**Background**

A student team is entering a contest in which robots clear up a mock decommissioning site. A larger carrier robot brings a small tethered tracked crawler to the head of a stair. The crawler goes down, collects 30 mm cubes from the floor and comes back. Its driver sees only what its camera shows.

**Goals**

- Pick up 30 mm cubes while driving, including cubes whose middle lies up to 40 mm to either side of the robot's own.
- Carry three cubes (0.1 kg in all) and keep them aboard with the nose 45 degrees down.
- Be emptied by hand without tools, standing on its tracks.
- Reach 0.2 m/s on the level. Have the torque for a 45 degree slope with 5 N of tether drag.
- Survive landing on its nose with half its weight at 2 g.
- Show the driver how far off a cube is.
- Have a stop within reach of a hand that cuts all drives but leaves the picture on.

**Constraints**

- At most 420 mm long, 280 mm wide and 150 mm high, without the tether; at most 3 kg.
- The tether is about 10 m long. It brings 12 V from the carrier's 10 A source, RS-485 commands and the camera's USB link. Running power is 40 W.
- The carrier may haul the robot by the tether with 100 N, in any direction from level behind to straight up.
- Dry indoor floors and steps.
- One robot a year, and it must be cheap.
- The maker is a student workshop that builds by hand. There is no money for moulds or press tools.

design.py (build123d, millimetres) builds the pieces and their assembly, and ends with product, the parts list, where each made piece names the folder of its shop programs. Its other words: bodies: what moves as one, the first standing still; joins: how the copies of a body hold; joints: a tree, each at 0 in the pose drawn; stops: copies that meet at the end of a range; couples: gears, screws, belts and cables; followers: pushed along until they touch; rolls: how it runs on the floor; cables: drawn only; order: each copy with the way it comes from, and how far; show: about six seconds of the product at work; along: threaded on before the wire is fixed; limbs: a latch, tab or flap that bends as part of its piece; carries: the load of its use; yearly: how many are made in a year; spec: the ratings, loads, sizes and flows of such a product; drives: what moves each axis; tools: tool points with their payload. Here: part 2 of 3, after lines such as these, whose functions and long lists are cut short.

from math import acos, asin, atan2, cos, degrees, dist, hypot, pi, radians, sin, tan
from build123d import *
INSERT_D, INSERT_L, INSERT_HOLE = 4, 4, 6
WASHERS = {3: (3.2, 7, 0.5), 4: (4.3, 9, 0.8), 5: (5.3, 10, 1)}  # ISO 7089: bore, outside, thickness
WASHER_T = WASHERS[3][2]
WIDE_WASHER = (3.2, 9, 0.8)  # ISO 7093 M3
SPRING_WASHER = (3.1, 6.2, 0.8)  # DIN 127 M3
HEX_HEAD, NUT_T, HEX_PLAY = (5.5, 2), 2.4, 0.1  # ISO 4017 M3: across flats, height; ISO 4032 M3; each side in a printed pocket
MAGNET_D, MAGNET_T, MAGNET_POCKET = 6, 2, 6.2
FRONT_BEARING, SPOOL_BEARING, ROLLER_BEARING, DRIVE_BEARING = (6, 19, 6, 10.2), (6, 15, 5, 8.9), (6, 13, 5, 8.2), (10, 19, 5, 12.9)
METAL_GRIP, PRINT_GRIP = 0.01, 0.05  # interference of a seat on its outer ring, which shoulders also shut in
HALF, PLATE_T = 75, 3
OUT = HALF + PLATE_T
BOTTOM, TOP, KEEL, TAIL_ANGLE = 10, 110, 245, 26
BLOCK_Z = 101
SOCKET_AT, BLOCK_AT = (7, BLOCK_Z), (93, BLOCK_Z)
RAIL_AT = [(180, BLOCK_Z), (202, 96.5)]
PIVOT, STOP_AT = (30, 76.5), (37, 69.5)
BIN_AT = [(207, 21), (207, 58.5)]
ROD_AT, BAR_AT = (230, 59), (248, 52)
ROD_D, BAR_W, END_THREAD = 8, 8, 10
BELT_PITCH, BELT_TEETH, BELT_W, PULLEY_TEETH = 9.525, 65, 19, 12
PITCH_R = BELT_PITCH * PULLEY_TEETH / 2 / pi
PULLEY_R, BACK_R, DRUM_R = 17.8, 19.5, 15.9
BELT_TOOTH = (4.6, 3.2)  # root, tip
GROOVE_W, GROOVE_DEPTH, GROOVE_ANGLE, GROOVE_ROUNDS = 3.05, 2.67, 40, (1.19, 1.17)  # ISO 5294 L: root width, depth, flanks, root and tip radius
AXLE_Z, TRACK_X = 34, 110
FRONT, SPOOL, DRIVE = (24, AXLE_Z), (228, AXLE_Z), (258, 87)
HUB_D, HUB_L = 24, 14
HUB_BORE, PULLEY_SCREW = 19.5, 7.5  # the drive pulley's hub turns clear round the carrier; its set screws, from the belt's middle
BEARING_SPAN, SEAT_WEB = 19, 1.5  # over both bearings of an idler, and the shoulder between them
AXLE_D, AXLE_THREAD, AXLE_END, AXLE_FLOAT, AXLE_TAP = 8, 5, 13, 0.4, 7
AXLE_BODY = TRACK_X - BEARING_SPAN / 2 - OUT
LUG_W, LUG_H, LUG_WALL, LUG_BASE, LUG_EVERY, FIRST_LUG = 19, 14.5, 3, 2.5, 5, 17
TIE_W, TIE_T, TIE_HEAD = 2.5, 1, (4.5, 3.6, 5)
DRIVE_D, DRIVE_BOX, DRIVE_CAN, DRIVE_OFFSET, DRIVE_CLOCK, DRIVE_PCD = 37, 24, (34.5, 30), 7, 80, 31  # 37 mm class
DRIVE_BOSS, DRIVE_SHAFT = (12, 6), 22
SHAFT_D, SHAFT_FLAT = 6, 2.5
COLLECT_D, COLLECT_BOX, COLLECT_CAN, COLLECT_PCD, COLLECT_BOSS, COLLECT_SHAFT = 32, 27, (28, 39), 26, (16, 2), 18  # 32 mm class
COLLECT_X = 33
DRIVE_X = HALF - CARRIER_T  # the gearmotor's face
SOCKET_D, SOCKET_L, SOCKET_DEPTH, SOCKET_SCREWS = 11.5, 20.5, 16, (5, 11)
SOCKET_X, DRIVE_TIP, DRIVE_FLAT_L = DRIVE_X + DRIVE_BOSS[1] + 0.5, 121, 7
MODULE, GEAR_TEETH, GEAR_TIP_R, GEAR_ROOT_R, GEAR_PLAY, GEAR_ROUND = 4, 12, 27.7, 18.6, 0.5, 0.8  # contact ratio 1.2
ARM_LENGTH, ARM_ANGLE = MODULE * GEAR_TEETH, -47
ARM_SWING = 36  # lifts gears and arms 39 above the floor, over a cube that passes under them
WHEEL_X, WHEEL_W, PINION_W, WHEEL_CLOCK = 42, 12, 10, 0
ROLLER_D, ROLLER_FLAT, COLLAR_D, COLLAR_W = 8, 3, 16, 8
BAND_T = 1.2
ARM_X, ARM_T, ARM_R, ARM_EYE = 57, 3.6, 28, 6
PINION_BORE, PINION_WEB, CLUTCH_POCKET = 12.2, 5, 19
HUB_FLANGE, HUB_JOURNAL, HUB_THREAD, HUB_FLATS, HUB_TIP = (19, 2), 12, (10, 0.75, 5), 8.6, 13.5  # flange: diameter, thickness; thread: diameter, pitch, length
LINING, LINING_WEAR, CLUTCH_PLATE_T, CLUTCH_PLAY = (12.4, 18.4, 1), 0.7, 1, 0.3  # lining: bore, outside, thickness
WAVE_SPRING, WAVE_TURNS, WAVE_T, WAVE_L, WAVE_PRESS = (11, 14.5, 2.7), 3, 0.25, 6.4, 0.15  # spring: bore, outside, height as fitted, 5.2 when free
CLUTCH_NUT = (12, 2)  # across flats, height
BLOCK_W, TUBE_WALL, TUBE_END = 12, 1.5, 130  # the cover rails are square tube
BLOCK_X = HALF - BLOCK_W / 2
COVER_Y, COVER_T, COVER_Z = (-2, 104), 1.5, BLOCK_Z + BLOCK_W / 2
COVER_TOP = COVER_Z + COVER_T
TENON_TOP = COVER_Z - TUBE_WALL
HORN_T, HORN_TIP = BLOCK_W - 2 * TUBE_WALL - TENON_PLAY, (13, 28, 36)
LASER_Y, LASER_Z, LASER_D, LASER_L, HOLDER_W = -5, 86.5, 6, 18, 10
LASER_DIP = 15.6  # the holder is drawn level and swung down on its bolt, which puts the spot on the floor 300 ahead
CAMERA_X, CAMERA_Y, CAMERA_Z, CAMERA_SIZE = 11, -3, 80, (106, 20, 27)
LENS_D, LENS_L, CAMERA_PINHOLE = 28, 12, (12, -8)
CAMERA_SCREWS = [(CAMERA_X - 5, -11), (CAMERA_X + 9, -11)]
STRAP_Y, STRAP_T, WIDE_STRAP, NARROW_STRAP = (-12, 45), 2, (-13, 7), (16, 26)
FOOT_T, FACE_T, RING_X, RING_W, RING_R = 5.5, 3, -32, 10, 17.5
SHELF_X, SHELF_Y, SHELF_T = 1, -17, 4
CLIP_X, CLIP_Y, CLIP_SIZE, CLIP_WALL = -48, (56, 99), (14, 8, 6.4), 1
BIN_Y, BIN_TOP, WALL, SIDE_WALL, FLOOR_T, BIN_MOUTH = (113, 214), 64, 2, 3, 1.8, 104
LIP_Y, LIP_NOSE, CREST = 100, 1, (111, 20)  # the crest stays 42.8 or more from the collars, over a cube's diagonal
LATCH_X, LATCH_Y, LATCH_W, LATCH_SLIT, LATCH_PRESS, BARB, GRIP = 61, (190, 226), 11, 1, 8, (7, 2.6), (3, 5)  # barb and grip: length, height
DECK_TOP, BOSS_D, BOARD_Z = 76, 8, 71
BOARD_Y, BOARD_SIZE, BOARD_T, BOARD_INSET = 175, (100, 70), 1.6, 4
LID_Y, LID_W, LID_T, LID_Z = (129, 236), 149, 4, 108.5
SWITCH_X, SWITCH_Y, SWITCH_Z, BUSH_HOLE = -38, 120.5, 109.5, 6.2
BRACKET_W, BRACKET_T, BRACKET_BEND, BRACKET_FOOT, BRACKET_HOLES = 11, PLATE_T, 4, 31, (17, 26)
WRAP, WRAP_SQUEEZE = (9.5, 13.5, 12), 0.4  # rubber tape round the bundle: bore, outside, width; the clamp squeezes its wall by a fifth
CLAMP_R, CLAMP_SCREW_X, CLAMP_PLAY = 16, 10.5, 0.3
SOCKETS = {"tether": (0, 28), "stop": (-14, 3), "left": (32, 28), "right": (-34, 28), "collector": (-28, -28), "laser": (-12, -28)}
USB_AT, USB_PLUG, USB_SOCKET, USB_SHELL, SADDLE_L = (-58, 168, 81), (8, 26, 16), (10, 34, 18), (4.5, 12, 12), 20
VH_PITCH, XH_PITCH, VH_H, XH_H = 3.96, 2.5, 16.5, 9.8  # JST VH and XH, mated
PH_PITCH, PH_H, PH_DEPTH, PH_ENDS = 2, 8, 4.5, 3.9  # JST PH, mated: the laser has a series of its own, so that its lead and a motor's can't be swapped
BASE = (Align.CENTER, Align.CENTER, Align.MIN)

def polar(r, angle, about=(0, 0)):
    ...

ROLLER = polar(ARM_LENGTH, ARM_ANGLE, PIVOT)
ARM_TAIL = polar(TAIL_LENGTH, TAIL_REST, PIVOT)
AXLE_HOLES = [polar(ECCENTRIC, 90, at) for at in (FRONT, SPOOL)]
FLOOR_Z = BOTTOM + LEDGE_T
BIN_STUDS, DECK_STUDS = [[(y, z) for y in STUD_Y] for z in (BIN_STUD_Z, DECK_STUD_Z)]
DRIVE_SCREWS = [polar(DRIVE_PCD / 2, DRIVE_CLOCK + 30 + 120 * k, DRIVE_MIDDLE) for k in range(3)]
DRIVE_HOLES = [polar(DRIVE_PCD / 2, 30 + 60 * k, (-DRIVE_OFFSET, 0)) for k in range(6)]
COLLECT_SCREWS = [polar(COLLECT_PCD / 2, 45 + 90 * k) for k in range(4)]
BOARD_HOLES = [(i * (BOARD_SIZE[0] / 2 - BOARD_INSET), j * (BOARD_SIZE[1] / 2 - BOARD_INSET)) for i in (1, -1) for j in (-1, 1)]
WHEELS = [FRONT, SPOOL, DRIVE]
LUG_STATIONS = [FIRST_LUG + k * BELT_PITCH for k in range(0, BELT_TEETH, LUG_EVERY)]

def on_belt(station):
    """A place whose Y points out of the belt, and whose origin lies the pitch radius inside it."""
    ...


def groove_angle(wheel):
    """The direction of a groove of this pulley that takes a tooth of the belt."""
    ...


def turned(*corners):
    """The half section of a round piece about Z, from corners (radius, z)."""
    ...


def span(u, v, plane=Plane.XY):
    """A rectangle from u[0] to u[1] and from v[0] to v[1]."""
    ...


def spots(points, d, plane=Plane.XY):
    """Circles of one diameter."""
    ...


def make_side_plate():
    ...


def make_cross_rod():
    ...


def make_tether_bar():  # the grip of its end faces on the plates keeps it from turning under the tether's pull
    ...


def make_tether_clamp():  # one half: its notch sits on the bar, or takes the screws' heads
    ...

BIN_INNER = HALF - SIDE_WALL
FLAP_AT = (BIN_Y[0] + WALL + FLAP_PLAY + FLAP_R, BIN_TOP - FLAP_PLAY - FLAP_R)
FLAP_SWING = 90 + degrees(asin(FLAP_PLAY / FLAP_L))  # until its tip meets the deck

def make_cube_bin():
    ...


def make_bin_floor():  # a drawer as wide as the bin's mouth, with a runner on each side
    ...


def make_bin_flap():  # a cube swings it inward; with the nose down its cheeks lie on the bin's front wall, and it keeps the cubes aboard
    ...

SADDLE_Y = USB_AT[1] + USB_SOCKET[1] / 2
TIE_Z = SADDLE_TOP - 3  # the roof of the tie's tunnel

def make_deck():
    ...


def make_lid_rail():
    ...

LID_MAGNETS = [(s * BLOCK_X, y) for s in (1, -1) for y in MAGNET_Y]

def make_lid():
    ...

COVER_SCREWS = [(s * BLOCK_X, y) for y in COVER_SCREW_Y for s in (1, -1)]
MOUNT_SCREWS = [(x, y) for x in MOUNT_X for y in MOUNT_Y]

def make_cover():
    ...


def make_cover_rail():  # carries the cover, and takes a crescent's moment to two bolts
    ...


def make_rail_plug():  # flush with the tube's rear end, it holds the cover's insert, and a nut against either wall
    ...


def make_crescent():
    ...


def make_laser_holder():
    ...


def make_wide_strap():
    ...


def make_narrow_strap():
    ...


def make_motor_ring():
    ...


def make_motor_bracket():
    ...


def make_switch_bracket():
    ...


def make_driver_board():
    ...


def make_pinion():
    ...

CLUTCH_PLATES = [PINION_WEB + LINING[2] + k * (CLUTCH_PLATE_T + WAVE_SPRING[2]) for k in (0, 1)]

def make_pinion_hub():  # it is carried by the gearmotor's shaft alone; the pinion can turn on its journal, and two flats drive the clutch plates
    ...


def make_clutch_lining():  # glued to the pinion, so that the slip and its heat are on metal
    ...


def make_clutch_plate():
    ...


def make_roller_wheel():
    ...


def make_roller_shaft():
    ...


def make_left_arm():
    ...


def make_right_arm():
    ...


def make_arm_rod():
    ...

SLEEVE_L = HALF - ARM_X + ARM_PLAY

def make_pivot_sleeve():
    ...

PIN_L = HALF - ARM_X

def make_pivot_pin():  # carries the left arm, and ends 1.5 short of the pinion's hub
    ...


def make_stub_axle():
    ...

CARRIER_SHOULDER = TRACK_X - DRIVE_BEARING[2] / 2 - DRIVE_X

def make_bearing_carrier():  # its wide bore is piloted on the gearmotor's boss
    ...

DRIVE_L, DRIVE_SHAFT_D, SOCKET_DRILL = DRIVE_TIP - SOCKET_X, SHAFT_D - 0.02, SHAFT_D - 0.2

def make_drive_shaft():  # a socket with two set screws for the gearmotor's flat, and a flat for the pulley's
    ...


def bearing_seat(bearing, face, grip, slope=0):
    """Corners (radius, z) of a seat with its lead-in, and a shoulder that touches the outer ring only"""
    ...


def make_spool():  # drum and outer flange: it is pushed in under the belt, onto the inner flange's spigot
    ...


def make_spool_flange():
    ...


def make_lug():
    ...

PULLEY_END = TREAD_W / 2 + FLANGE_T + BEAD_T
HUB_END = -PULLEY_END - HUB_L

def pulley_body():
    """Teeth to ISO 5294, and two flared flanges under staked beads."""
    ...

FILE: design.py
def make_front_pulley():
    seat = [*bearing_seat(FRONT_BEARING, PULLEY_END, METAL_GRIP), (0, PULLEY_END)]
    with BuildPart() as pulley:
        add(pulley_body())
        revolve(turned(*seat, *[(r, -z) for r, z in reversed(seat)]), Axis.Z, mode=Mode.SUBTRACT)
    return pulley.part


def make_drive_pulley():
    r, clear, seat, half = SHAFT_D / 2, HUB_BORE / 2, (DRIVE_BEARING[1] - METAL_GRIP) / 2, DRIVE_BEARING[2] / 2
    with BuildPart() as pulley:
        add(pulley_body())
        revolve(turned((0, HUB_END), (HUB_D / 2 - 0.5, HUB_END), (HUB_D / 2, HUB_END + 0.5), (HUB_D / 2, 0), (0, 0)), Axis.Z)
        revolve(turned((0, HUB_END), (clear, HUB_END), (clear, -half - 1), (seat, -half), (seat, half), (seat - SEAT_WEB, half), (seat - SEAT_WEB, half + 1),
                       (r + 0.4, half + 1), (r, half + 1.4), (r, PULLEY_END - 0.4), (r + 0.4, PULLEY_END), (0, PULLEY_END)), Axis.Z, mode=Mode.SUBTRACT)
        for way in ((1, 0, 0), (0, 1, 0)):
            extrude(spots([(0, 0)], 4, Plane((0, 0, PULLEY_SCREW), z_dir=way)), amount=PULLEY_R, mode=Mode.SUBTRACT)
    return pulley.part


def make_belt():  # ordered without every fifth tooth: a lug's tie takes its place in the pulleys' grooves
    root, tip = BELT_TOOTH
    with BuildPart() as belt:
        with BuildSketch():
            with BuildSketch(mode=Mode.PRIVATE) as centres:
                Polygon(*WHEELS, align=None)
            offset(centres.sketch, BACK_R)
            offset(centres.sketch, PULLEY_R, mode=Mode.SUBTRACT)
            with Locations(*[on_belt(FIRST_LUG + k * BELT_PITCH) for k in range(BELT_TEETH) if k % LUG_EVERY]):
                Polygon((-tip / 2, DRUM_R), (tip / 2, DRUM_R), (root / 2, PULLEY_R), (root / 2, PITCH_R), (-root / 2, PITCH_R), (-root / 2, PULLEY_R), align=None)
        extrude(amount=BELT_W / 2, both=True)
    return belt.part


def cable_tie(low, high, side):
    """A tie about X, round what lies from low to high in Y and to side each way in Z."""
    head_w, head_h, head_l = TIE_HEAD
    with BuildPart() as tie:
        with BuildSketch(Plane.YZ) as loop:
            add(span((low - TIE_T, high + TIE_T), (-side - TIE_T, side + TIE_T)))
            fillet(loop.vertices(), TIE_T)
            add(span((low, high), (-side, side)), mode=Mode.SUBTRACT)
        extrude(amount=TIE_W / 2, both=True)
        extrude(span((-head_w / 2, head_w / 2), (high, high + head_h), Plane.XY.offset(side + TIE_T + 0.3)), amount=-head_l)
    return tie.part


def make_cable_tie():
    return cable_tie(PULLEY_R - BACK_R, LUG_BASE, BELT_W / 2)


def make_socket_tie():
    return cable_tie(TIE_Z - USB_AT[2], USB_SOCKET[2] / 2, USB_SOCKET[0] / 2)


def make_cable_clip():
    width, length, height = CLIP_SIZE
    with BuildPart() as clip:
        with BuildSketch(Plane.XZ) as section:
            add(span((-width / 2, width / 2), (-height, 0)))
            fillet(section.vertices().group_by(Axis.Y)[0], 1.5)
            add(span((CLIP_WALL - width / 2, width / 2 - CLIP_WALL), (CLIP_WALL - height, -CLIP_WALL)), mode=Mode.SUBTRACT)
            add(span((0, width / 2), (-2 * CLIP_WALL, -CLIP_WALL)), mode=Mode.SUBTRACT)
        extrude(amount=length / 2, both=True)
    return clip.part


def usb_end(size, way, shell, grip=0):
    """A moulded USB-A end; its mating face lies at Y = 0."""
    with BuildPart() as end:
        with BuildSketch(Plane.XZ):
            RectangleRounded(size[0], size[2], 1.5)
        extrude(amount=-way * size[1])
        with BuildSketch(Plane.XZ):
            Rectangle(USB_SHELL[0] - grip, USB_SHELL[2])
        extrude(amount=-USB_SHELL[1], mode=shell)
    return end.part


def make_usb_plug():
    return usb_end(USB_PLUG, -1, Mode.ADD)


def make_usb_socket():
    return usb_end(USB_SOCKET, 1, Mode.SUBTRACT, grip=0.04)


BAND_AT = polar(GEAR_ROOT_R + BAND_T / 2, 45)


def make_rubber_band():
    reach, (chord, half) = WHEEL_X + WHEEL_W + BAND_T / 2, BAND_AT
    with BuildPart() as band:
        with BuildLine() as path:
            FilletPolyline((chord, -half, -reach), (chord, half, -reach), (chord, half, reach), (chord, -half, reach), radius=BAND_T * 0.6, close=True)
        with BuildSketch(Plane((chord, half, 0), z_dir=(0, 0, 1))):
            Circle(BAND_T / 2)
        sweep(path=path.wire())
    return band.part


def gearmotor(middle, d, length, can, boss, holes):
    """The case, from its mounting face backward; the output lies on Z."""
    with BuildPart() as motor:
        extrude(spots([middle], d), amount=-length)
        extrude(spots([middle], can[0], Plane.XY.offset(-length)), amount=-can[1])
        fillet(motor.edges().group_by(Axis.Z)[0], 1.5)
        extrude(spots([middle], 10, Plane.XY.offset(-length - can[1])), amount=-2.5)
        for s in (1, -1):  # solder tags
            extrude(span((middle[0] - 1.5, middle[0] + 1.5), (middle[1] + s * 10, middle[1] + s * 10.5), Plane.XY.offset(-length - can[1])), amount=-4)
        Cylinder(boss[0] / 2, boss[1], align=BASE)
        extrude(spots([(0, 0)], SHAFT_D + 0.03, Plane.XY.offset(-8)), amount=20, mode=Mode.SUBTRACT)
        extrude(spots(holes, 3), amount=-6, mode=Mode.SUBTRACT)
    return motor.part


def make_drive_gearmotor():
    return gearmotor((-DRIVE_OFFSET, 0), DRIVE_D, DRIVE_BOX, DRIVE_CAN, DRIVE_BOSS, DRIVE_HOLES)


def make_collector_gearmotor():
    return gearmotor((0, 0), COLLECT_D, COLLECT_BOX, COLLECT_CAN, COLLECT_BOSS, COLLECT_SCREWS)


def make_output_shaft(length, flat=14):
    with BuildPart() as shaft:
        extrude(spots([(0, 0)], SHAFT_D - 0.02, Plane.XY.offset(-8)), amount=length + 8)
        chamfer(shaft.edges().group_by(Axis.Z)[-1], 0.4)
        extrude(span((SHAFT_FLAT, SHAFT_D), (-SHAFT_D, SHAFT_D), Plane.XY.offset(length)), amount=-flat, mode=Mode.SUBTRACT)
    return shaft.part


def make_camera():
    width, depth, height = CAMERA_SIZE
    face = Plane.XZ.offset(depth)
    with BuildPart() as camera:
        with BuildSketch(Plane.XZ):
            RectangleRounded(width, height, 3)
        extrude(amount=depth)
        chamfer(camera.edges().group_by(Axis.Y)[0], 0.8)
        with BuildSketch(face):  # sunk front panel
            RectangleRounded(width - 6, height - 6, 2.5)
        extrude(amount=-0.5, mode=Mode.SUBTRACT)
        with BuildSketch(face):  # microphone slots and a pinhole
            with GridLocations(42, 0, 2, 1):
                SlotOverall(9, 1)
            with Locations(CAMERA_PINHOLE):
                Circle(0.6)
        extrude(amount=-2, mode=Mode.SUBTRACT)
        barrel = [(0, 1 - depth), (LENS_D / 2 - 2, 1 - depth), (LENS_D / 2 - 2, -depth - 5), (9, -depth - 5), (9, 1 - depth - LENS_L), (6.5, 2 - depth - LENS_L),
                  (6, 4.5 - depth - LENS_L), (3, 4.5 - depth - LENS_L), (0, 4 - depth - LENS_L)]
        with BuildSketch():
            Polygon(*barrel, align=None)
        revolve(axis=Axis.Y)
        # tapped for the two screws under it
        extrude(spots([(x - CAMERA_X, y - CAMERA_Y) for x, y in CAMERA_SCREWS], 3, Plane.XY.offset(-height / 2)), amount=7, mode=Mode.SUBTRACT)
    return camera.part


def make_focus_ring():
    r = LENS_D / 2
    with BuildPart() as ring:
        revolve(turned((9, 5), (r, 5), (r, 7.5), (r - 0.5, 8), (r, 8.5), (r, LENS_L - 0.8), (r - 0.8, LENS_L), (9.4, LENS_L), (9, LENS_L - 1)), Axis.Z)
    return ring.part


def make_laser():
    r = LASER_D / 2
    with BuildPart() as laser:
        revolve(turned((0, -1), (1.3, -1), (1.5, 0), (r, 0), (r, -LASER_L), (0, -LASER_L)), Axis.Z)
    return laser.part


def make_switch():
    with BuildPart() as switch:
        Box(11, 8, 9, align=(Align.CENTER, Align.CENTER, Align.MAX))
        Cylinder(3, 8, align=BASE)
        extrude(spots([(0, 0)], 3, Plane.XY.offset(4)), amount=4, mode=Mode.SUBTRACT)
        for s in (1, -1):
            extrude(span((s * 2, s * 2.8), (-1, 1), Plane.XY.offset(-9)), amount=-4)
    return switch.part


def make_switch_lever():
    with BuildPart() as lever:
        revolve(turned((0, 4), (1.5, 4), (1.5, 10), (2.3, 10), (2.7, 20), (2, 21), (0, 21)), Axis.Z)
    return lever.part


def make_plug(poles, pitch, depth, height, ends=4.4):
    """A shrouded header with its keyed housing plugged in; ends is its width beyond the outer poles."""
    width = (poles - 1) * pitch + ends
    with BuildPart() as plug:
        Box(width, depth, height * 0.7, align=BASE)
        Box(width - 1, depth - 1.5, height, align=BASE)
        extrude(span((-1.5, 1.5), (0, -depth / 2)), amount=height * 0.9)
    return plug.part


def make_set_collar():
    with BuildPart() as collar:
        Cylinder(COLLAR_D / 2, COLLAR_W)
        chamfer(collar.edges().filter_by(GeomType.CIRCLE), 0.4)
        Hole(ROLLER_D / 2 + 0.015)
        extrude(spots([(0, 0)], 4, Plane.YZ), amount=COLLAR_D, mode=Mode.SUBTRACT)
    return collar.part


def make_ring(bore, outside, width):
    with BuildPart() as ring:
        Cylinder(outside / 2, width, align=BASE)
        if bore:
            Hole(bore / 2)
    return ring.part


def make_wave_spring():
    bore, outside, fitted = WAVE_SPRING
    rise = (fitted + 2 * WAVE_PRESS - WAVE_T) / WAVE_TURNS
    with BuildPart() as spring:
        with BuildSketch(Plane.XZ):
            for turn in range(WAVE_TURNS):
                wave = [(k * WAVE_L / 4, (turn + 0.5 + (-1) ** turn * cos(k * pi / 2) / 2) * rise - WAVE_PRESS) for k in range(-6, 7)]
                with BuildLine():
                    for lift in (0, WAVE_T):
                        Spline([(x, z + lift) for x, z in wave], tangents=((1, 0), (1, 0)))
                    for x, z in (wave[0], wave[-1]):
                        Line((x, z), (x, z + WAVE_T))
                make_face()
        extrude(amount=outside, both=True)
        add(make_ring(bore, outside, fitted + 2).moved(Pos(0, 0, -1)), mode=Mode.INTERSECT)
    return spring.part


def make_spring_washer():
    bore, outside, thickness = SPRING_WASHER
    with BuildPart() as washer:
        Cylinder(outside / 2, thickness, align=BASE)
        Hole(bore / 2)
        extrude(span((0, outside), (-0.2, 0.2)), amount=thickness, mode=Mode.SUBTRACT)
    return washer.part


def make_insert():
    with BuildPart() as insert:
        Cylinder(INSERT_D / 2, INSERT_L, align=(Align.CENTER, Align.CENTER, Align.MAX))
        Hole(1.5)
    return insert.part


def make_screw(d, length, head="pan"):
    r = d / 2
    heads = {"pan": [(2.8, 0), (2.8, 1.1), (2.4, 1.9), (1.6, 2.4), (0, 2.4)], "button": [(2.85, 0), (2.85, 0.3), (2.3, 1.1), (1.2, 1.65), (0, 1.65)],
             "cap": [(3.5, 0), (3.5, 3.6), (3.15, 4), (0, 4)], "set": [(0, 0)]}
    with BuildPart() as screw:
        revolve(turned((0, -length), (r - 0.12 * d, -length), (r, 0.12 * d - length), (r, 0), *heads[head]), Axis.Z)
        with BuildSketch(Plane.XY.offset(heads[head][-1][1])):
            if head == "pan":
                Rectangle(3, 0.7)
                Rectangle(0.7, 3)
            else:
                RegularPolygon({"button": 1, "cap": 1.5, "set": r / 2}[head], 6, major_radius=False)
        extrude(amount=-0.4 * d, mode=Mode.SUBTRACT)
    return screw.part


def make_hex_screw(d, length):
    r = d / 2
    with BuildPart() as screw:
        revolve(turned((0, -length), (r - 0.12 * d, -length), (r, 0.12 * d - length), (r, 0), (0, 0)), Axis.Z)
        with BuildSketch():
            RegularPolygon(HEX_HEAD[0] / 2, 6, major_radius=False)
        extrude(amount=HEX_HEAD[1])
    return screw.part


def make_nut(d, flats, height, collar=0):
    with BuildPart() as nut:
        with BuildSketch():
            RegularPolygon(flats / 2, 6, major_radius=False)
        extrude(amount=height)
        if collar:
            Cylinder(flats / 2 - 0.4, height + collar, align=BASE)
        Hole(d / 2)
    return nut.part


# ---------------------------------------------------------------- places

SIDES = (1, -1)  # left, right


def across(x, at=(0, 0), way=1, turn=0):
    """A piece whose Z runs across the robot, at (y, z); turn is the direction of its X in the side view."""
    return Location(Plane((x, *at), x_dir=(0, *polar(1, turn)), z_dir=(way, 0, 0)))


def outward(x, places, way=1, turn=0):
    """The same places on the left and then on the right, Z pointing away from the middle."""
    return [across(s * x, at, s * way, turn) for s in SIDES for at in places]


def upright(z, places, way=1):
    return [Location((x, y, z), (90 - 90 * way, 0, 0)) for x, y in places]


def radial(place, r, z, angle=0):
    """A screw that points at the axis of the piece at place."""
    return place * Location(Plane((*polar(r, angle), z), x_dir=(0, 0, 1), z_dir=(*polar(1, angle), 0)))


def lug_places(s):
    return [across(s * TRACK_X) * on_belt(station) * Location((0, BACK_R, 0), (0, 90 - 90 * s, 0)) for station in LUG_STATIONS]


def rearward(x, y, z, way=1):
    return Location(Plane((x, y, z), x_dir=(1, 0, 0), z_dir=(0, way, 0)))


HEAD_LIFT = WASHER_T + SPRING_WASHER[2]  # a plain and a spring washer, which come captive on the pan head screws
HEAD_X = OUT + HEAD_LIFT
PINION_CLOCK = 2 * ARM_ANGLE - WHEEL_CLOCK + 180 / GEAR_TEETH  # a tooth in the wheel's gap
BAND_CLOCK = WHEEL_CLOCK + 15 - 30
BOARD_SCREWS = [(x, BOARD_Y + y) for x, y in BOARD_HOLES]
BRACKET_SCREWS = [(SWITCH_X + x, SWITCH_Y) for x in BRACKET_HOLES]
WASHERED = [SOCKET_AT, BLOCK_AT, *RAIL_AT, PIVOT, STOP_AT, *BIN_STUDS, *DECK_STUDS, *BIN_AT]
CLAMP_Z = BAR_AT[1] - BAR_W / 2 + CLAMP_R
CLAMP_SCREWS, CLAMP_SEAT = [(s * CLAMP_SCREW_X, BAR_AT[0]) for s in SIDES], CLAMP_Z + CLAMP_R - BAR_W
AXLE_TIP = OUT + AXLE_BODY + BEARING_SPAN + AXLE_FLOAT
PLUG_Z = BOARD_Z + BOARD_T
LASER_AIM = Pos(0, *SOCKET_AT) * Rot(LASER_DIP, 0, 0) * Pos(0, -SOCKET_AT[0], -SOCKET_AT[1])


def socket_place(name):
    return Pos(SOCKETS[name][0], BOARD_Y + SOCKETS[name][1], PLUG_Z)


if __name__ == "__main__":
    side_plate, belt, lug, tie, axle = make_side_plate(), make_belt(), make_lug(), make_cable_tie(), make_stub_axle()
    drive_pulley, front_pulley, spool, spool_flange = make_drive_pulley(), make_front_pulley(), make_spool(), make_spool_flange()
    cover_rail, rail_plug, lining, clutch_plate = make_cover_rail(), make_rail_plug(), make_clutch_lining(), make_clutch_plate()
    crescent, rail, clamp, clip = make_crescent(), make_lid_rail(), make_tether_clamp(), make_cable_clip()
    wheel, band, collar = make_roller_wheel(), make_rubber_band(), make_set_collar()
    drive_motor, motor_shaft, carrier, drive_shaft = make_drive_gearmotor(), make_output_shaft(DRIVE_SHAFT), make_bearing_carrier(), make_drive_shaft()
    pan = {length: make_screw(3, length) for length in (6, 8, 10, 12, 20, 25, 30)}
    button = {length: make_screw(3, length, "button") for length in (6, 10)}
    cap_screw, set_screw, collar_screw, socket_screw = make_screw(4, 12, "cap"), make_screw(4, 8, "set"), make_screw(4, 5, "set"), make_screw(3, 3, "set")
    mount_screw, stud_screw, wide_washer, spring_washer = make_hex_screw(3, 14), make_hex_screw(3, 20), make_ring(*WIDE_WASHER), make_spring_washer()
    washer = {d: make_ring(*sizes) for d, sizes in WASHERS.items()}
    nut, locknut, insert, magnet = make_nut(3, HEX_HEAD[0], NUT_T), make_nut(5, 8, 4.7, 1.5), make_insert(), make_ring(0, MAGNET_D, MAGNET_T)
    inner = {b: make_ring(b[0], b[3], b[2]) for b in (FRONT_BEARING, SPOOL_BEARING, ROLLER_BEARING, DRIVE_BEARING)}
    outer = {b: make_ring(b[3] + 0.2, b[1], b[2]) for b in inner}
    small_plug = make_plug(2, XH_PITCH, 5.7, XH_H)

    motor_places = outward(DRIVE_X, [DRIVE], turn=DRIVE_CLOCK)
    shaft_places, socket_places, drive_places = [outward(x, [DRIVE], turn=groove_angle(DRIVE)) for x in (DRIVE_X, SOCKET_X, TRACK_X)]
    front_places = outward(TRACK_X, [FRONT], turn=groove_angle(FRONT))
    spool_places = outward(TRACK_X, [SPOOL])
    drive_seats = outward(DRIVE_X + CARRIER_SHOULDER, [DRIVE])
    front_seats, spool_seats = [[p * Rot(turn, 0, 0) * Pos(0, 0, BEARING_SPAN / 2 - b[2]) for p in places for turn in (180, 0)]
                                for places, b in ((front_places, FRONT_BEARING), (spool_places, SPOOL_BEARING))]
    pinion_place = across(WHEEL_X, PIVOT, turn=PINION_CLOCK)
    collar_places = outward(WHEEL_X - COLLAR_W / 2, [ROLLER], turn=WHEEL_CLOCK)
    camera_place = Pos(CAMERA_X, CAMERA_Y, CAMERA_Z + CAMERA_SIZE[2] / 2)
    switch_place = across(SWITCH_X + BRACKET_T, (SWITCH_Y, SWITCH_Z), -1)

    assembly = Compound(children=[
        *[across(x) * side_plate for x in (HALF, -OUT)],  # Side plate
        across(0, ROD_AT) * make_cross_rod(),  # Cross rod-1
        *[p * washer[4] for p in outward(OUT, [ROD_AT])],  # Rod washer
        *[p * cap_screw for p in outward(OUT + WASHERS[4][2], [ROD_AT])],  # Rod screw
        across(0, BAR_AT) * make_tether_bar(),  # Tether bar-1
        *[p * washer[4] for p in outward(OUT, [BAR_AT])],  # Bar washer
        *[p * cap_screw for p in outward(OUT + WASHERS[4][2], [BAR_AT])],  # Bar screw
        *[Pos(0, BAR_AT[0], CLAMP_Z) * Rot(0, turn, 0) * clamp for turn in (0, 180)],  # Tether clamp
        rearward(0, BAR_AT[0] - WRAP[2] / 2, CLAMP_Z) * make_ring(*WRAP),  # Tether wrap-1
        *[p * washer[3] for p in upright(CLAMP_SEAT, CLAMP_SCREWS)],  # Clamp washer
        *[p * pan[25] for p in upright(CLAMP_SEAT + HEAD_LIFT, CLAMP_SCREWS)],  # Clamp screw
        Pos() * make_cube_bin(),  # Cube bin-1
        Pos() * make_bin_floor(),  # Bin floor-1
        Pos(0, *FLAP_AT) * make_bin_flap(),  # Bin flap-1
        *[p * insert for p in outward(HALF, BIN_AT)],  # Bin insert
        *[p * pan[8] for p in outward(HEAD_X, BIN_AT)],  # Bin screw
        *[p * stud_screw for p in outward(BIN_INNER, BIN_STUDS, -1, turn=90) + outward(BIN_INNER, DECK_STUDS, -1, turn=90)],  # Stud screw
        *[p * nut for p in outward(HEAD_X, BIN_STUDS) + outward(HEAD_X, DECK_STUDS)],  # Stud nut
        *[p * washer[3] for p in outward(OUT, WASHERED)],  # Plate washer
        *[p * spring_washer for p in outward(OUT + WASHER_T, WASHERED) + upright(COVER_TOP + WASHER_T, COVER_SCREWS) + upright(CLAMP_SEAT + WASHER_T, CLAMP_SCREWS)],  # Spring washer
        Pos() * make_deck(),  # Electronics deck-1
        *[p * insert for p in upright(BOARD_Z, BOARD_SCREWS) + upright(DECK_TOP, BRACKET_SCREWS)],  # Deck insert
        Pos(0, BOARD_Y, BOARD_Z) * make_driver_board(),  # Driver board-1

        *[p * pan[6] for p in upright(PLUG_Z, BOARD_SCREWS)],  # Deck screw
        *[p * pan[8] for p in upright(DECK_TOP + BRACKET_T, BRACKET_SCREWS)],  # Bracket screw
        socket_place("tether") * make_plug(4, VH_PITCH, 8.5, VH_H),  # Tether plug-1
        socket_place("stop") * make_plug(2, VH_PITCH, 8.5, VH_H),  # Switch plug-1
        *[socket_place(name) * small_plug for name in ("left", "right", "collector")],  # Lead plug
        socket_place("laser") * make_plug(2, PH_PITCH, PH_DEPTH, PH_H, PH_ENDS),  # Laser plug-1
        Pos(USB_AT) * make_usb_plug(),  # Camera plug-1
        Pos(USB_AT) * make_usb_socket(),  # Camera socket-1
        Location(Plane((USB_AT[0], SADDLE_Y, USB_AT[2]), x_dir=(0, 1, 0), z_dir=(1, 0, 0))) * make_socket_tie(),  # Socket tie-1
        Pos(SWITCH_X, SWITCH_Y, DECK_TOP) * make_switch_bracket(),  # Switch bracket-1
        switch_place * make_switch(),  # Stop switch-1
        switch_place * make_switch_lever(),  # Stop switch lever-1
        switch_place * Pos(0, 0, BRACKET_T) * make_nut(6, 8, 2),  # Switch nut-1
        *[Pos(s * BLOCK_X, 0) * rail for s in SIDES],  # Lid rail
        *[p * magnet for p in upright(LID_Z - MAGNET_T, LID_MAGNETS) + upright(LID_Z, LID_MAGNETS)],  # Magnet
        Pos(0, 0, LID_Z) * make_lid(),  # Lid-1
        *[Pos(s * BLOCK_X, 0, BLOCK_Z) * cover_rail for s in SIDES],  # Cover rail
        *[Pos(s * BLOCK_X, 0) * rail_plug for s in SIDES],  # Rail plug
        *[p * pan[10] for p in outward(HEAD_X, [BLOCK_AT])],  # Rail screw
        *[p * nut for p in outward(HALF - TUBE_WALL, [BLOCK_AT], -1)],  # Rail nut
        *[p * insert for p in upright(TENON_TOP, COVER_SCREWS)],  # Block insert
        *[across(s * BLOCK_X - HORN_T / 2) * crescent for s in SIDES],  # Crescent
        *[p * pan[20] for p in [across(HEAD_X, SOCKET_AT), *outward(HEAD_X, RAIL_AT)]],  # Block screw
        across(HALF - BLOCK_W, SOCKET_AT, -1) * washer[3],  # Block washer-1
        *[p * nut for p in [across(HALF - BLOCK_W - WASHER_T, SOCKET_AT, -1), *outward(HALF - BLOCK_W, RAIL_AT, turn=90)]],  # Block nut
        LASER_AIM * across(BLOCK_W - HALF) * make_laser_holder(),  # Laser holder-1
        LASER_AIM * rearward(BLOCK_W - HALF + HOLDER_W / 2, LASER_Y, LASER_Z, -1) * make_laser(),  # Laser pointer-1
        across(-HEAD_X, SOCKET_AT, -1) * pan[30],  # Holder screw-1
        across(BLOCK_W - HALF + HOLDER_W, SOCKET_AT, turn=90) * nut,  # Holder nut-1
        Pos(0, 0, COVER_Z) * make_cover(),  # Cover-1
        *[Pos(CLIP_X, y, COVER_Z) * clip for y in CLIP_Y],  # Cable clip
        *[p * washer[3] for p in upright(COVER_TOP, COVER_SCREWS) + upright(COVER_TOP + STRAP_T, MOUNT_SCREWS)],  # Cover washer
        *[p * pan[10] for p in upright(COVER_TOP + HEAD_LIFT, COVER_SCREWS)],  # Cover screw
        Pos(0, 0, COVER_TOP) * make_wide_strap(),  # Wide camera strap-1
        Pos(0, 0, COVER_TOP) * make_narrow_strap(),  # Narrow camera strap-1
        across(RING_X, PIVOT) * make_motor_ring(),  # Motor ring-1
        across(COLLECT_X, PIVOT) * make_motor_bracket(),  # Motor bracket-1
        *[p * mount_screw for p in upright(COVER_Z - FOOT_T, MOUNT_SCREWS, -1)],  # Mount screw
        *[p * nut for p in upright(COVER_Z - NUT_T, MOUNT_SCREWS)],  # Foot nut
        *[p * nut for p in upright(COVER_TOP + STRAP_T + WASHER_T, MOUNT_SCREWS)],  # Mount nut
        camera_place * make_camera(),  # Camera-1
        camera_place * rearward(0, -CAMERA_SIZE[1], 0, -1) * make_focus_ring(),  # Camera focus ring-1
        *[p * pan[8] for p in upright(CAMERA_Z - SHELF_T, CAMERA_SCREWS, -1)],  # Camera screw
        across(COLLECT_X, PIVOT, turn=90) * make_collector_gearmotor(),  # Collector gearmotor-1
        across(COLLECT_X, PIVOT, turn=PINION_CLOCK) * make_output_shaft(COLLECT_SHAFT),  # Collector gearmotor shaft-1
        *[across(COLLECT_X + FACE_T, PIVOT) * Pos(*at) * pan[8] for at in COLLECT_SCREWS],  # Collector motor screw
        pinion_place * make_pinion(),  # Pinion-1
        pinion_place * make_pinion_hub(),  # Pinion hub-1
        radial(pinion_place, SHAFT_FLAT + 3, PINION_WEB / 2) * socket_screw,  # Pinion set screw-1
        *[pinion_place * Pos(0, 0, z) * lining for z in (-LINING[2], PINION_WEB)],  # Clutch lining
        *[pinion_place * Pos(0, 0, z) * clutch_plate for z in CLUTCH_PLATES],  # Clutch plate
        pinion_place * Pos(0, 0, CLUTCH_PLATES[0] + CLUTCH_PLATE_T) * make_wave_spring(),  # Clutch spring-1
        pinion_place * Pos(0, 0, CLUTCH_PLATES[1] + CLUTCH_PLATE_T) * make_nut(HUB_THREAD[0], *CLUTCH_NUT),  # Clutch nut-1
        across(ARM_X, PIVOT) * make_left_arm(),  # Left roller arm-1
        across(-ARM_X, PIVOT) * make_right_arm(),  # Right roller arm-1
        across(0, ARM_TAIL) * make_arm_rod(),  # Arm rod-1
        *[p * button[10] for p in outward(ARM_X + ARM_T, [ARM_TAIL])],  # Arm rod screw
        across(HALF - PIN_L / 2, PIVOT) * make_pivot_pin(),  # Pivot pin-1
        across(HEAD_X, PIVOT) * pan[12],  # Pivot pin screw-1
        across(-HALF, PIVOT) * make_pivot_sleeve(),  # Pivot sleeve-1
        across(-HEAD_X, PIVOT, -1) * pan[30],  # Pivot screw-1
        across(SLEEVE_L - HALF, PIVOT) * wide_washer,  # Pivot washer-1
        across(SLEEVE_L - HALF + WIDE_WASHER[2], PIVOT) * nut,  # Pivot nut-1
        *[p * pan[25] for p in outward(HEAD_X, [STOP_AT])],  # Stop screw
        *[p * nut for p in outward(HALF, [STOP_AT], -1)],  # Stop nut
        across(0, ROLLER, turn=WHEEL_CLOCK) * make_roller_shaft(),  # Roller shaft-1
        *[p * inner[ROLLER_BEARING] for p in outward(ARM_X, [ROLLER])],  # Roller bearing inner ring
        *[p * outer[ROLLER_BEARING] for p in outward(ARM_X, [ROLLER])],  # Roller bearing outer ring
        *[p * wheel for p in outward(WHEEL_X + WHEEL_W / 2, [ROLLER], turn=WHEEL_CLOCK)],  # Roller gear
        *[p * collar for p in collar_places],  # Set collar
        *[radial(p, ROLLER_FLAT + 5, 0) * collar_screw for p in collar_places],  # Collar set screw
        *[across(0, ROLLER, turn=BAND_CLOCK + turn) * band for turn in (0, 180)],  # Rubber band
        *[p * drive_motor for p in motor_places],  # Drive gearmotor
        *[p * motor_shaft for p in shaft_places],  # Drive gearmotor shaft
        *[p * drive_shaft for p in socket_places],  # Drive shaft
        *[radial(p, SHAFT_FLAT + 3, z) * socket_screw for p in socket_places for z in SOCKET_SCREWS],  # Shaft set screw
        *[p * carrier for p in motor_places],  # Bearing carrier
        *[p * pan[10] for p in outward(OUT, DRIVE_SCREWS)],  # Drive motor screw
        *[p * inner[DRIVE_BEARING] for p in drive_seats],  # Drive bearing inner ring
        *[p * outer[DRIVE_BEARING] for p in drive_seats],  # Drive bearing outer ring
        *[p * drive_pulley for p in drive_places],  # Drive pulley
        *[radial(p, r + 8, PULLEY_SCREW, angle) * set_screw for p in drive_places for r, angle in ((SHAFT_FLAT, 0), (DRIVE_SHAFT_D / 2, 90))],  # Pulley set screw
        *[p * front_pulley for p in front_places],  # Front pulley
        *[p * inner[FRONT_BEARING] for p in front_seats],  # Pulley bearing inner ring
        *[p * outer[FRONT_BEARING] for p in front_seats],  # Pulley bearing outer ring
        *[p * spool for p in spool_places],  # Spool
        *[p * Rot(180, 0, 0) * spool_flange for p in spool_places],  # Spool flange
        *[p * inner[SPOOL_BEARING] for p in spool_seats],  # Spool bearing inner ring
        *[p * outer[SPOOL_BEARING] for p in spool_seats],  # Spool bearing outer ring
        *[p * axle for p in outward(OUT, [FRONT, SPOOL], turn=90)],  # Stub axle
        *[p * washer[5] for p in outward(HALF, AXLE_HOLES, -1)],  # Axle washer
        *[p * locknut for p in outward(HALF - WASHERS[5][2], AXLE_HOLES, -1)],  # Axle locknut
        *[p * wide_washer for p in outward(AXLE_TIP, [FRONT, SPOOL])],  # Retaining washer
        *[p * button[6] for p in outward(AXLE_TIP + WIDE_WASHER[2], [FRONT, SPOOL])],  # Retaining screw
        *[across(s * TRACK_X) * belt for s in SIDES],  # Track belt
        *[p * lug for s in SIDES for p in lug_places(s)],  # Track lug
        *[p * tie for s in SIDES for p in lug_places(s)],  # Cable tie
    ])


# ---------------------------------------------------------------- product

PURPLE, BARE = "#736ee6 plastic", "aluminium"


def made(name, material, finish, **more):
    return {name: {"folder": name.lower().replace(" ", "_"), "material": material, "finish": finish, **more}}


def bought(what, *names, **more):
    return {name: {"bought": what, **more} for name in names}


def thread(d, start, end, male=False, pitch=None):
    return {"male": male, "d": d, "pitch": pitch or {3: 0.5, 4: 0.7, 5: 0.8}[d], "from": list(start), "to": list(end)}


def copies(name, *numbers):
    return [f"{name}-{n}" for n in numbers]


def every(name, count):
    return copies(name, *range(1, count + 1))


def put(names, way, travel=40):
    return {"put": names, "from": list(way), "travel": travel}


DRIVE_UNIT = "37 mm spur gear motor 12 V 70:1, 150 rpm, 0.5 N m, brushed, with suppression capacitors"
COLLECT_UNIT = "32 mm planetary gear motor 12 V 27:1, 220 rpm, 0.15 N m, brushed, with suppression capacitors"
CAMERA_UNIT = "USB camera 1080p, 120 degrees, 5 V 1 W"
SWITCH_UNIT = "miniature toggle switch 30 V 6 A"
CAMERA_FOOT = -CAMERA_SIZE[2] / 2

PIECES = {
    **made("Side plate", "aluminium 5052-H32", BARE),
    **made("Cross rod", "aluminium 6061-T6", BARE),
    **made("Tether bar", "aluminium 6061-T6", BARE),
    **made("Arm rod", "aluminium 6061-T6", BARE),
    **made("Switch bracket", "aluminium 5052-H32", BARE),
    **made("Stub axle", "aluminium 7075-T6", BARE),
    **made("Bearing carrier", "aluminium 6061-T6", BARE),
    **made("Drive shaft", "aluminium 7075-T6", BARE),
    **made("Roller shaft", "aluminium 6061-T6", BARE),
    **made("Pivot sleeve", "brass C360", "brass"),
    **made("Pivot pin", "stainless steel 303", "stainless steel"),
    **made("Pinion hub", "aluminium 7075-T6", BARE, threads=[thread(HUB_THREAD[0], (0, 0, HUB_TIP), (0, 0, HUB_TIP - HUB_THREAD[2]), True, HUB_THREAD[1])]),
    **made("Clutch lining", "cork", "#a9794a plastic"),
    **made("Clutch plate", "stainless steel 304", "stainless steel"),
    **made("Cover rail", "aluminium 6063-T6", BARE),
    **made("Track lug", "rubber EPDM", "black rubber"),
    **made("Cover", "aluminium 5052-H32", "#434859 paint"),
    **made("Lid", "plywood", "maple"),
    **made("Driver board", "FR4", "green plastic"),
    **{name: entry for printed in ("Cube bin", "Bin floor", "Bin flap", "Electronics deck", "Lid rail", "Rail plug", "Crescent", "Laser holder", "Wide camera strap", "Narrow camera strap", "Motor ring",
                                   "Motor bracket", "Pinion", "Roller gear", "Left roller arm", "Right roller arm", "Spool", "Spool flange", "Tether clamp")
       for name, entry in made(printed, "PETG", PURPLE).items()},
    **bought(DRIVE_UNIT, "Drive gearmotor", finish="zinc steel", material="steel", grams=185, threads=[thread(3, (*at, 0), (*at, -6)) for at in DRIVE_HOLES]),
    **bought(DRIVE_UNIT, "Drive gearmotor shaft", finish="steel", material="steel", grams=7),
    **bought(COLLECT_UNIT, "Collector gearmotor", finish="#77787c paint", material="steel", grams=165, threads=[thread(3, (*at, 0), (*at, -6)) for at in COLLECT_SCREWS]),
    **bought(COLLECT_UNIT, "Collector gearmotor shaft", finish="steel", material="steel", grams=6),
    **bought(CAMERA_UNIT, "Camera", finish="#1c1d1c plastic", material="ABS", grams=55,
             threads=[thread(3, (x - CAMERA_X, y - CAMERA_Y, CAMERA_FOOT), (x - CAMERA_X, y - CAMERA_Y, CAMERA_FOOT + 7)) for x, y in CAMERA_SCREWS]),
    **bought(CAMERA_UNIT, "Camera focus ring", finish="#75655f paint", material="aluminium", grams=5),
    **bought("laser pointer module 650 nm, 5 V 0.1 W, class 2", "Laser pointer", finish="brass", material="brass", grams=3),
    **bought(SWITCH_UNIT, "Stop switch", finish="white plastic", material="PA6", grams=4, threads=[thread(6, (0, 0, 8), (0, 0, 0), True, 0.75)]),
    **bought(SWITCH_UNIT, "Stop switch lever", finish="black plastic", material="brass", grams=1),
    **bought("bush nut M6 x 0.75", "Switch nut", finish="nickel", material="brass", grams=0.3, threads=[thread(6, (0, 0, 0), (0, 0, 2), False, 0.75)]),
    **bought("crest-to-crest wave spring 14.5 x 11, 5.2 free, 9.6 N/mm", "Clutch spring", finish="steel", material="spring steel", grams=0.3, flexible=True),
    **bought("bush nut M10 x 0.75", "Clutch nut", finish="blackened steel", material="steel", grams=0.7, threads=[thread(HUB_THREAD[0], (0, 0, 0), (0, 0, CLUTCH_NUT[1]), False, HUB_THREAD[1])]),
    **bought("self-fusing rubber tape, 12 wide", "Tether wrap", finish="black rubber", material="rubber EPDM", grams=1),
    **bought("JST VH 4-pole header with keyed plug, 10 A", "Tether plug", finish="white plastic", material="PA6", grams=3),
    **bought("JST VH 2-pole header with keyed plug, 10 A", "Switch plug", finish="white plastic", material="PA6", grams=1.5),
    **bought("JST XH 2-pole header with keyed plug, 3 A", "Lead plug", finish="white plastic", material="PA6", grams=0.5),
    **bought("JST PH 2-pole header with keyed plug, 2 A", "Laser plug", finish="white plastic", material="PA6", grams=0.3),
    **bought("USB 2.0 type A plug, moulded on the camera's lead", "Camera plug", finish="black plastic", material="PVC", grams=5),
    **bought("USB 2.0 type A socket, moulded on the tether's lead", "Camera socket", finish="black plastic", material="PVC", grams=8),
    **bought("self-adhesive cable clip 14 x 8", "Cable clip", finish="black plastic", material="PA6", grams=0.4),
    **bought("polyurethane timing belt 244L075, 9.525 mm pitch, every fifth tooth milled off to order", "Track belt", finish="#b9bdb2 rubber", material="TPU", grams=37),
    **bought("flanged timing pulley 12 L 075 with hub, bored and tapped to order", "Drive pulley", finish=BARE, material="aluminium", grams=58,
             threads=[thread(4, (*polar(PULLEY_R - GROOVE_DEPTH, angle), PULLEY_SCREW), (*polar(SHAFT_D / 2, angle), PULLEY_SCREW)) for angle in (0, 90)]),
    **bought("flanged timing pulley 12 L 075, bored to order", "Front pulley", finish=BARE, material="aluminium", grams=48),
    **bought("cable tie 2.5 x 100", "Cable tie", "Socket tie", finish="white plastic", material="PA6", grams=0.2, flexible=True),
    **bought("rubber band, size 16", "Rubber band", finish="#b9793f rubber", material="rubber NR", grams=0.3),
    **bought("set collar DIN 705 A 8", "Set collar", finish="blackened steel", material="steel", grams=8, threads=[thread(4, (COLLAR_D / 2, 0, 0), (ROLLER_D / 2, 0, 0))]),
    **bought("BEARING 626", "Pulley bearing inner ring", "Pulley bearing outer ring"),
    **bought("BEARING 696", "Spool bearing inner ring", "Spool bearing outer ring"),
    **bought("BEARING 686", "Roller bearing inner ring", "Roller bearing outer ring"),
    **bought("BEARING 6800", "Drive bearing inner ring", "Drive bearing outer ring"),
    **bought("MAGNET 6x2", "Magnet"),
    **bought("INSERT M3x4", "Bin insert", "Deck insert", "Block insert"),
    **bought("ISO7045 M3x6", "Deck screw"),
    **bought("ISO7045 M3x8", "Bin screw", "Bracket screw", "Camera screw", "Collector motor screw"),
    **bought("ISO7045 M3x10", "Drive motor screw", "Cover screw", "Rail screw"),
    **bought("ISO7045 M3x12", "Pivot pin screw"),
    **bought("ISO7045 M3x20", "Block screw"),
    **bought("ISO7045 M3x25", "Stop screw", "Clamp screw"),
    **bought("ISO7045 M3x30", "Holder screw", "Pivot screw"),
    **bought("ISO4017 M3x14", "Mount screw"),
    **bought("ISO4017 M3x20", "Stud screw"),
    **bought("ISO7380 M3x6", "Retaining screw", finish="zinc steel"),
    **bought("ISO7380 M3x10", "Arm rod screw"),
    **bought("ISO4762 M4x12", "Rod screw", "Bar screw", finish="zinc steel"),
    **bought("ISO4026 M3x3", "Shaft set screw", "Pinion set screw"),
    **bought("ISO4026 M4x5", "Collar set screw"),
    **bought("ISO4026 M4x8", "Pulley set screw"),
    **bought("ISO4032 M3", "Stud nut", "Block nut", "Rail nut", "Holder nut", "Foot nut", "Mount nut", "Pivot nut", "Stop nut"),
    **bought("ISO7040 M5", "Axle locknut", finish="blackened steel"),
    **bought("ISO7089 M3", "Plate washer", "Cover washer", "Block washer", "Clamp washer"),
    **bought("spring washer DIN 127 M3", "Spring washer", finish="zinc steel", material="steel", grams=0.11),
    **bought("wide washer ISO 7093 M3", "Retaining washer", "Pivot washer", finish="zinc steel", material="steel", grams=0.35),
    **bought("ISO7089 M4", "Rod washer", "Bar washer"),
    **bought("ISO7089 M5", "Axle washer", finish="blackened steel"),
}

LEFT, RIGHT, UP, DOWN, AHEAD, BEHIND = (1, 0, 0), (-1, 0, 0), (0, 0, 1), (0, 0, -1), (0, -1, 0), (0, 1, 0)
TRACKS = [("left", 1, LEFT, RIGHT), ("right", 2, RIGHT, LEFT)]  # name, number of its copies, outward, inward
LUGS = len(LUG_STATIONS)


def pair(name, n, each=2):
    """One side's copies of a piece that each side has several of."""
    return copies(name, *range((n - 1) * each + 1, n * each + 1))


def rings(name, n):
    return [f"{name} bearing inner ring-{n}", f"{name} bearing outer ring-{n}"]


def side_way(angle):
    return (0, *polar(1, angle))


BODIES = {
    "frame": ["Side plate-1"],
    "collector drive": ["Collector gearmotor shaft-1", "Pinion hub-1", "Pinion set screw-1", *every("Clutch plate", 2), "Clutch spring-1", "Clutch nut-1"],
    "pinion": ["Pinion-1", *every("Clutch lining", 2)],
    "bin floor": ["Bin floor-1"],
    "bin flap": ["Bin flap-1"],
    "roller arms": ["Left roller arm-1", "Right roller arm-1", "Arm rod-1", *every("Arm rod screw", 2), *every("Roller bearing outer ring", 2)],
    "roller": ["Roller shaft-1", *[c for name in ("Roller bearing inner ring", "Roller gear", "Set collar", "Collar set screw", "Rubber band") for c in every(name, 2)]],
}
# The arms lie on their rests by weight, and hardly move for a cube between the gears, which asks under 0.1 N m.
# The pinion's torque presses the arms down, so a tooth that lands on a cube can't lift them while the pinion drives. The clutch slips there, with 5 N on the tooth against the nose's 10 N;
# the cube stands on the floor, and rolls the freed gear and its arms up as the robot drives on.
JOINTS = [
    {"name": "roller lift", "type": "hinge", "on": "frame", "moves": "roller arms", "at": [0, *PIVOT], "axis": LEFT, "range": [0, ARM_SWING], "holds_by": "load"},
    {"name": "collector", "type": "hinge", "on": "frame", "moves": "collector drive", "at": [WHEEL_X, *PIVOT], "axis": LEFT},
    {"name": "clutch", "type": "hinge", "on": "collector drive", "moves": "pinion", "at": [WHEEL_X, *PIVOT], "axis": LEFT, "holds_by": ["Clutch lining-2", "Clutch plate-1"]},
    {"name": "roller", "type": "hinge", "on": "roller arms", "moves": "roller", "at": [0, *ROLLER], "axis": LEFT},
    {"name": "bin floor", "type": "slide", "on": "frame", "moves": "bin floor", "at": [0, BIN_Y[1], FLOOR_Z], "axis": BEHIND, "range": [0, BIN_Y[1] - BIN_Y[0]],
     "after": {"floor latch": LATCH_PRESS}, "comes_out": True, "holds_by": ["Bin floor-1", "Cube bin-1"]},
    {"name": "bin flap", "type": "hinge", "on": "frame", "moves": "bin flap", "at": [0, *FLAP_AT], "axis": LEFT, "range": [0, FLAP_SWING], "holds_by": "load"},
]
LIMBS = [{"name": "floor latch", "of": "Bin floor-1", "box": [[LATCH_X - (LATCH_W + LATCH_SLIT) / 2, LATCH_Y[0], BOTTOM], [LATCH_X + (LATCH_W + LATCH_SLIT) / 2, LATCH_Y[1] + 1, CREST[1]]],
          "at": [LATCH_X, LATCH_Y[0], FLOOR_Z + FLOOR_T / 2], "axis": RIGHT, "range": [0, LATCH_PRESS]}]
FOLLOWERS = [{"joint": "roller", "between": ["Roller gear-1", "Pinion-1"], "pushed": True}]
COUPLES = []
DRIVES = [{"joint": "collector", "by": ["Collector gearmotor-1", "Collector gearmotor shaft-1"], "rated": 0.15, "peak": 0.5, "speed": 1200}]
JOINS = [
    *[[f"Bin insert-{n}", "Cube bin-1", "press"] for n in range(1, 5)],
    *[[f"Deck insert-{n}", "Electronics deck-1", "press"] for n in range(1, 7)],
    *[[f"Block insert-{n + k}", f"{name}-{n}", "press"] for n in (1, 2) for k, name in ((0, "Crescent"), (2, "Rail plug"))],
    *[[c, "Pinion-1", "glue"] for c in every("Clutch lining", 2)],
    *[[f"Magnet-{n}", f"Lid rail-{(n + 1) // 2}", "glue"] for n in range(1, 5)],
    *[join for n in range(1, 5) for join in ([f"Magnet-{n + 4}", "Lid-1", "glue"], [f"Magnet-{n}", f"Magnet-{n + 4}", "magnet"])],
    *[[plug, "Driver board-1", "solder"] for plug in ("Tether plug-1", "Switch plug-1", *every("Lead plug", 3), "Laser plug-1")],
    ["Laser pointer-1", "Laser holder-1", "glue"],
    *[[c, "Cover-1", "glue"] for c in every("Cable clip", len(CLIP_Y))],
    ["Camera plug-1", "Camera socket-1", "press"], ["Socket tie-1", "Camera socket-1", "tie"], ["Socket tie-1", "Electronics deck-1", "tie"],
    ["Roller bearing outer ring-1", "Left roller arm-1", "press"], ["Roller bearing outer ring-2", "Right roller arm-1", "press"],
    *[[f"Roller bearing inner ring-{n}", "Roller shaft-1", "press"] for n in (1, 2)],
    *[[f"Rubber band-{n}", f"Roller gear-{k}", "tie"] for n in (1, 2) for k in (1, 2)],  # stretched to twice their length and hooked in the tooth gaps, not knotted
]
for side, n, out, _ in TRACKS:
    x, belt_copy = out[0] * TRACK_X, f"Track belt-{n}"
    BODIES[f"{side} drive pulley"] = [f"Drive gearmotor shaft-{n}", f"Drive shaft-{n}", *pair("Shaft set screw", n), f"Drive pulley-{n}", *pair("Pulley set screw", n), f"Drive bearing outer ring-{n}"]
    BODIES[f"{side} front pulley"] = [f"Front pulley-{n}", *pair("Pulley bearing outer ring", n)]
    BODIES[f"{side} spool"] = [f"Spool-{n}", f"Spool flange-{n}", *pair("Spool bearing outer ring", n)]
    for joint, body, at in (("track", "drive pulley", DRIVE), ("front pulley", "front pulley", FRONT), ("spool", "spool", SPOOL)):
        JOINTS.append({"name": f"{side} {joint}", "type": "hinge", "on": "frame", "moves": f"{side} {body}", "at": [x, *at], "axis": LEFT})
    for joint, idler in (("front pulley", "Front pulley"), ("spool", "Spool")):
        COUPLES.append({"follows": f"{side} {joint}", "drive": f"{side} track", "between": [f"{idler}-{n}", f"Drive pulley-{n}"], "belt": belt_copy})
    DRIVES.append({"joint": f"{side} track", "by": [f"Drive gearmotor-{n}", f"Drive gearmotor shaft-{n}"], "rated": 0.5, "peak": 1.0, "speed": 780})
    JOINS += [[f"{ring} bearing outer ring-{k}", f"{name}-{n}", "press"] for name, ring, k in (
        ("Drive pulley", "Drive", n), ("Front pulley", "Pulley", 2 * n - 1), ("Front pulley", "Pulley", 2 * n), ("Spool flange", "Spool", 2 * n - 1), ("Spool", "Spool", 2 * n))]
    JOINS += [[f"Cable tie-{k}", held, "tie"] for k in range((n - 1) * LUGS + 1, n * LUGS + 1) for held in (belt_copy, f"Track lug-{k}")]


def plate_washers(n, *places):
    """The plain and then the spring washers under the heads and nuts at these places of one plate."""
    numbers = [(n - 1) * len(WASHERED) + WASHERED.index(at) + 1 for at in places]
    return [put(copies(name, *numbers), TRACKS[n - 1][2], 20) for name in ("Plate washer", "Spring washer")]


def both_sides(steps):
    return [step for side, n, out, inward in TRACKS for step in steps(side, n, out, inward)]


def group(name, steps, way, travel=120):
    return [{"group": name, "steps": steps}, put([f"@{name}"], way, travel)]


def group_by_path(name, steps, *path):
    return [{"group": name, "steps": steps}, {"put": [f"@{name}"], "path": [list(move) for move in path]}]


def plate_steps(side, n, out, inward):
    """What has a nut on the plate's inner face goes on while the plate is bare, and a socket reaches it."""
    drive = [{"put": [f"Drive gearmotor-{n}", f"Drive gearmotor shaft-{n}"]}, put([f"Drive shaft-{n}"], out, 25), put(pair("Shaft set screw", n), side_way(groove_angle(DRIVE)), 10),
             put([f"Bearing carrier-{n}"], out, 55)]
    return group(f"{side} plate", [
        {"put": [f"Side plate-{n}"]}, *group(f"{side} drive", drive, inward, 55), put(pair("Drive motor screw", n, 3), out, 15),
        put(pair("Stub axle", n), out), put(pair("Axle washer", n), inward, 15), put(pair("Axle locknut", n), inward, 15),
        *plate_washers(n, STOP_AT), put([f"Stop screw-{n}"], out, 30), put([f"Stop nut-{n}"], inward, 25)], out)


def track_steps(side, n, out, inward):
    """The drum goes in under it, and turning the two axles then draws it to 30 N a span."""
    def wheel(name, *bearings):
        return group(f"{side} {name.lower()}", [{"put": [f"{name}-{n}"]}, *[put(rings(ring, k), way, 30) for ring, k, way in bearings]], out, 50)

    ways = {}
    for k, station in enumerate(LUG_STATIONS):
        ways.setdefault(round(on_belt(station).orientation.Z + 90), []).append(f"Track lug-{(n - 1) * LUGS + k + 1}")
    return [*wheel("Drive pulley", ("Drive", n, inward)),
            *[put([c], side_way(groove_angle(DRIVE) + turn), 20) for c, turn in zip(pair("Pulley set screw", n), (0, 90 * out[0]))],
            *wheel("Front pulley", ("Pulley", 2 * n - 1, inward), ("Pulley", 2 * n, out)), *wheel("Spool flange", ("Spool", 2 * n - 1, inward)),
            {"put": [f"Track belt-{n}"], "in_place": "wound"}, *wheel("Spool", ("Spool", 2 * n, out)),
            put(pair("Retaining washer", n), out, 15), put(pair("Retaining screw", n), out, 15),
            *[put(lugs, side_way(angle), 20) for angle, lugs in ways.items()], {"put": pair("Cable tie", n, LUGS), "in_place": "tied"}]


# Thread lock goes on all set screws, and on the retaining screws, drive motor screws, arm rod screws, the pivot's nut and the clutch's nut.
# The clutch's nut is set until the pinion slips with 4.7 N on a tooth's tip. Cover, collector drive and camera are built on the bench, and go in and out as one on four screws;
# the mount nuts are eased last, to set the gears to 1 mm of backlash. The tether bar's ends go on dry, and its screws, class 8.8, are drawn to 3 N m.
ORDER = [
    {"put": ["Cube bin-1"]},
    *both_sides(lambda side, n, out, inward: [put(pair("Bin insert", n), out, 10)]),
    *both_sides(lambda side, n, out, inward: [
        *plate_steps(side, n, out, inward),
        put(pair("Stud screw", n), inward, 25), *plate_washers(n, *BIN_STUDS, *BIN_AT), put(pair("Stud nut", n), out, 20), put(pair("Bin screw", n), out, 15)]),
    put(["Cross rod-1"], UP, 60), put(["Tether bar-1"], DOWN, 60),
    *both_sides(lambda side, n, out, inward: [put([f"Rod washer-{n}", f"Bar washer-{n}"], out, 10), put([f"Rod screw-{n}", f"Bar screw-{n}"], out, 20)]),
    put(["Bin flap-1"], UP, 70),
    *group("deck", [{"put": ["Electronics deck-1"]}, put(every("Deck insert", 6), UP, 10)], UP),
    *both_sides(lambda side, n, out, inward: [put(pair("Stud screw", n + 2), inward, 22), *plate_washers(n, *DECK_STUDS), put(pair("Stud nut", n + 2), out, 20)]),
    *group_by_path("roller", [
        {"put": ["Roller shaft-1"]},
        *both_sides(lambda side, n, out, inward: [put([f"Set collar-{n}"], out), put([f"Collar set screw-{n}"], side_way(WHEEL_CLOCK), 10), put([f"Roller gear-{n}"], out)]),
        {"put": every("Rubber band", 2), "in_place": "wound"},
        *group("left arm", [{"put": ["Left roller arm-1"]}, put(rings("Roller", 1), RIGHT, 10), put(["Arm rod-1"], RIGHT, 10), put(["Arm rod screw-1"], LEFT, 15)], LEFT, 30),
        *group("right arm", [{"put": ["Right roller arm-1"]}, put(rings("Roller", 2), LEFT, 10)], RIGHT, 30),
        put(["Arm rod screw-2"], RIGHT, 15), put(["Pivot pin-1"], LEFT, 30), put(["Pivot sleeve-1"], RIGHT, 25)], (0, 8, 8), (0, 0, 100)),
    *plate_washers(1, PIVOT), put(["Pivot pin screw-1"], LEFT, 15),
    *plate_washers(2, PIVOT), put(["Pivot screw-1"], RIGHT, 35), put(["Pivot washer-1"], LEFT, 10), put(["Pivot nut-1"], LEFT, 10),
    *both_sides(lambda side, n, out, inward: [
        *group(f"{side} cover rail", [
            {"put": [f"Cover rail-{n}"]},
            *group(f"{side} plug", [{"put": [f"Rail plug-{n}"]}, put([f"Block insert-{n + 2}"], UP, 10), put([f"Rail nut-{n}"], out, 10)], BEHIND, 50),
            *group(f"{side} crescent", [{"put": [f"Crescent-{n}"]}, put([f"Block insert-{n}"], UP, 10)], AHEAD, 30)], UP, 90),
        *group(f"{side} rail", [{"put": [f"Lid rail-{n}"]}, put(pair("Magnet", n), UP, 10), put(copies("Block nut", 2 * n, 2 * n + 1), inward, 10)], UP, 30),
        *plate_washers(n, SOCKET_AT, BLOCK_AT, *RAIL_AT), put([f"Rail screw-{n}", *copies("Block screw", 2 * n, 2 * n + 1)], out, 25)]),
    put(["Block screw-1"], LEFT, 25), put(["Block washer-1"], RIGHT, 10), put(["Block nut-1"], RIGHT, 10),
    *group("laser", [{"put": ["Laser holder-1"]}, put(["Laser pointer-1"], side_way(180 + LASER_DIP), 25)], UP), put(["Holder screw-1"], RIGHT, 35), put(["Holder nut-1"], LEFT, 10),
    *group("board", [{"put": ["Driver board-1"]}, put(["Tether plug-1", "Switch plug-1", *every("Lead plug", 3), "Laser plug-1"], UP, 20)], UP, 50),
    put(["Switch bracket-1"], UP, 50), put(every("Deck screw", 4) + every("Bracket screw", 2), UP, 15), put(["Stop switch-1", "Stop switch lever-1"], LEFT, 25), put(["Switch nut-1"], RIGHT, 22),
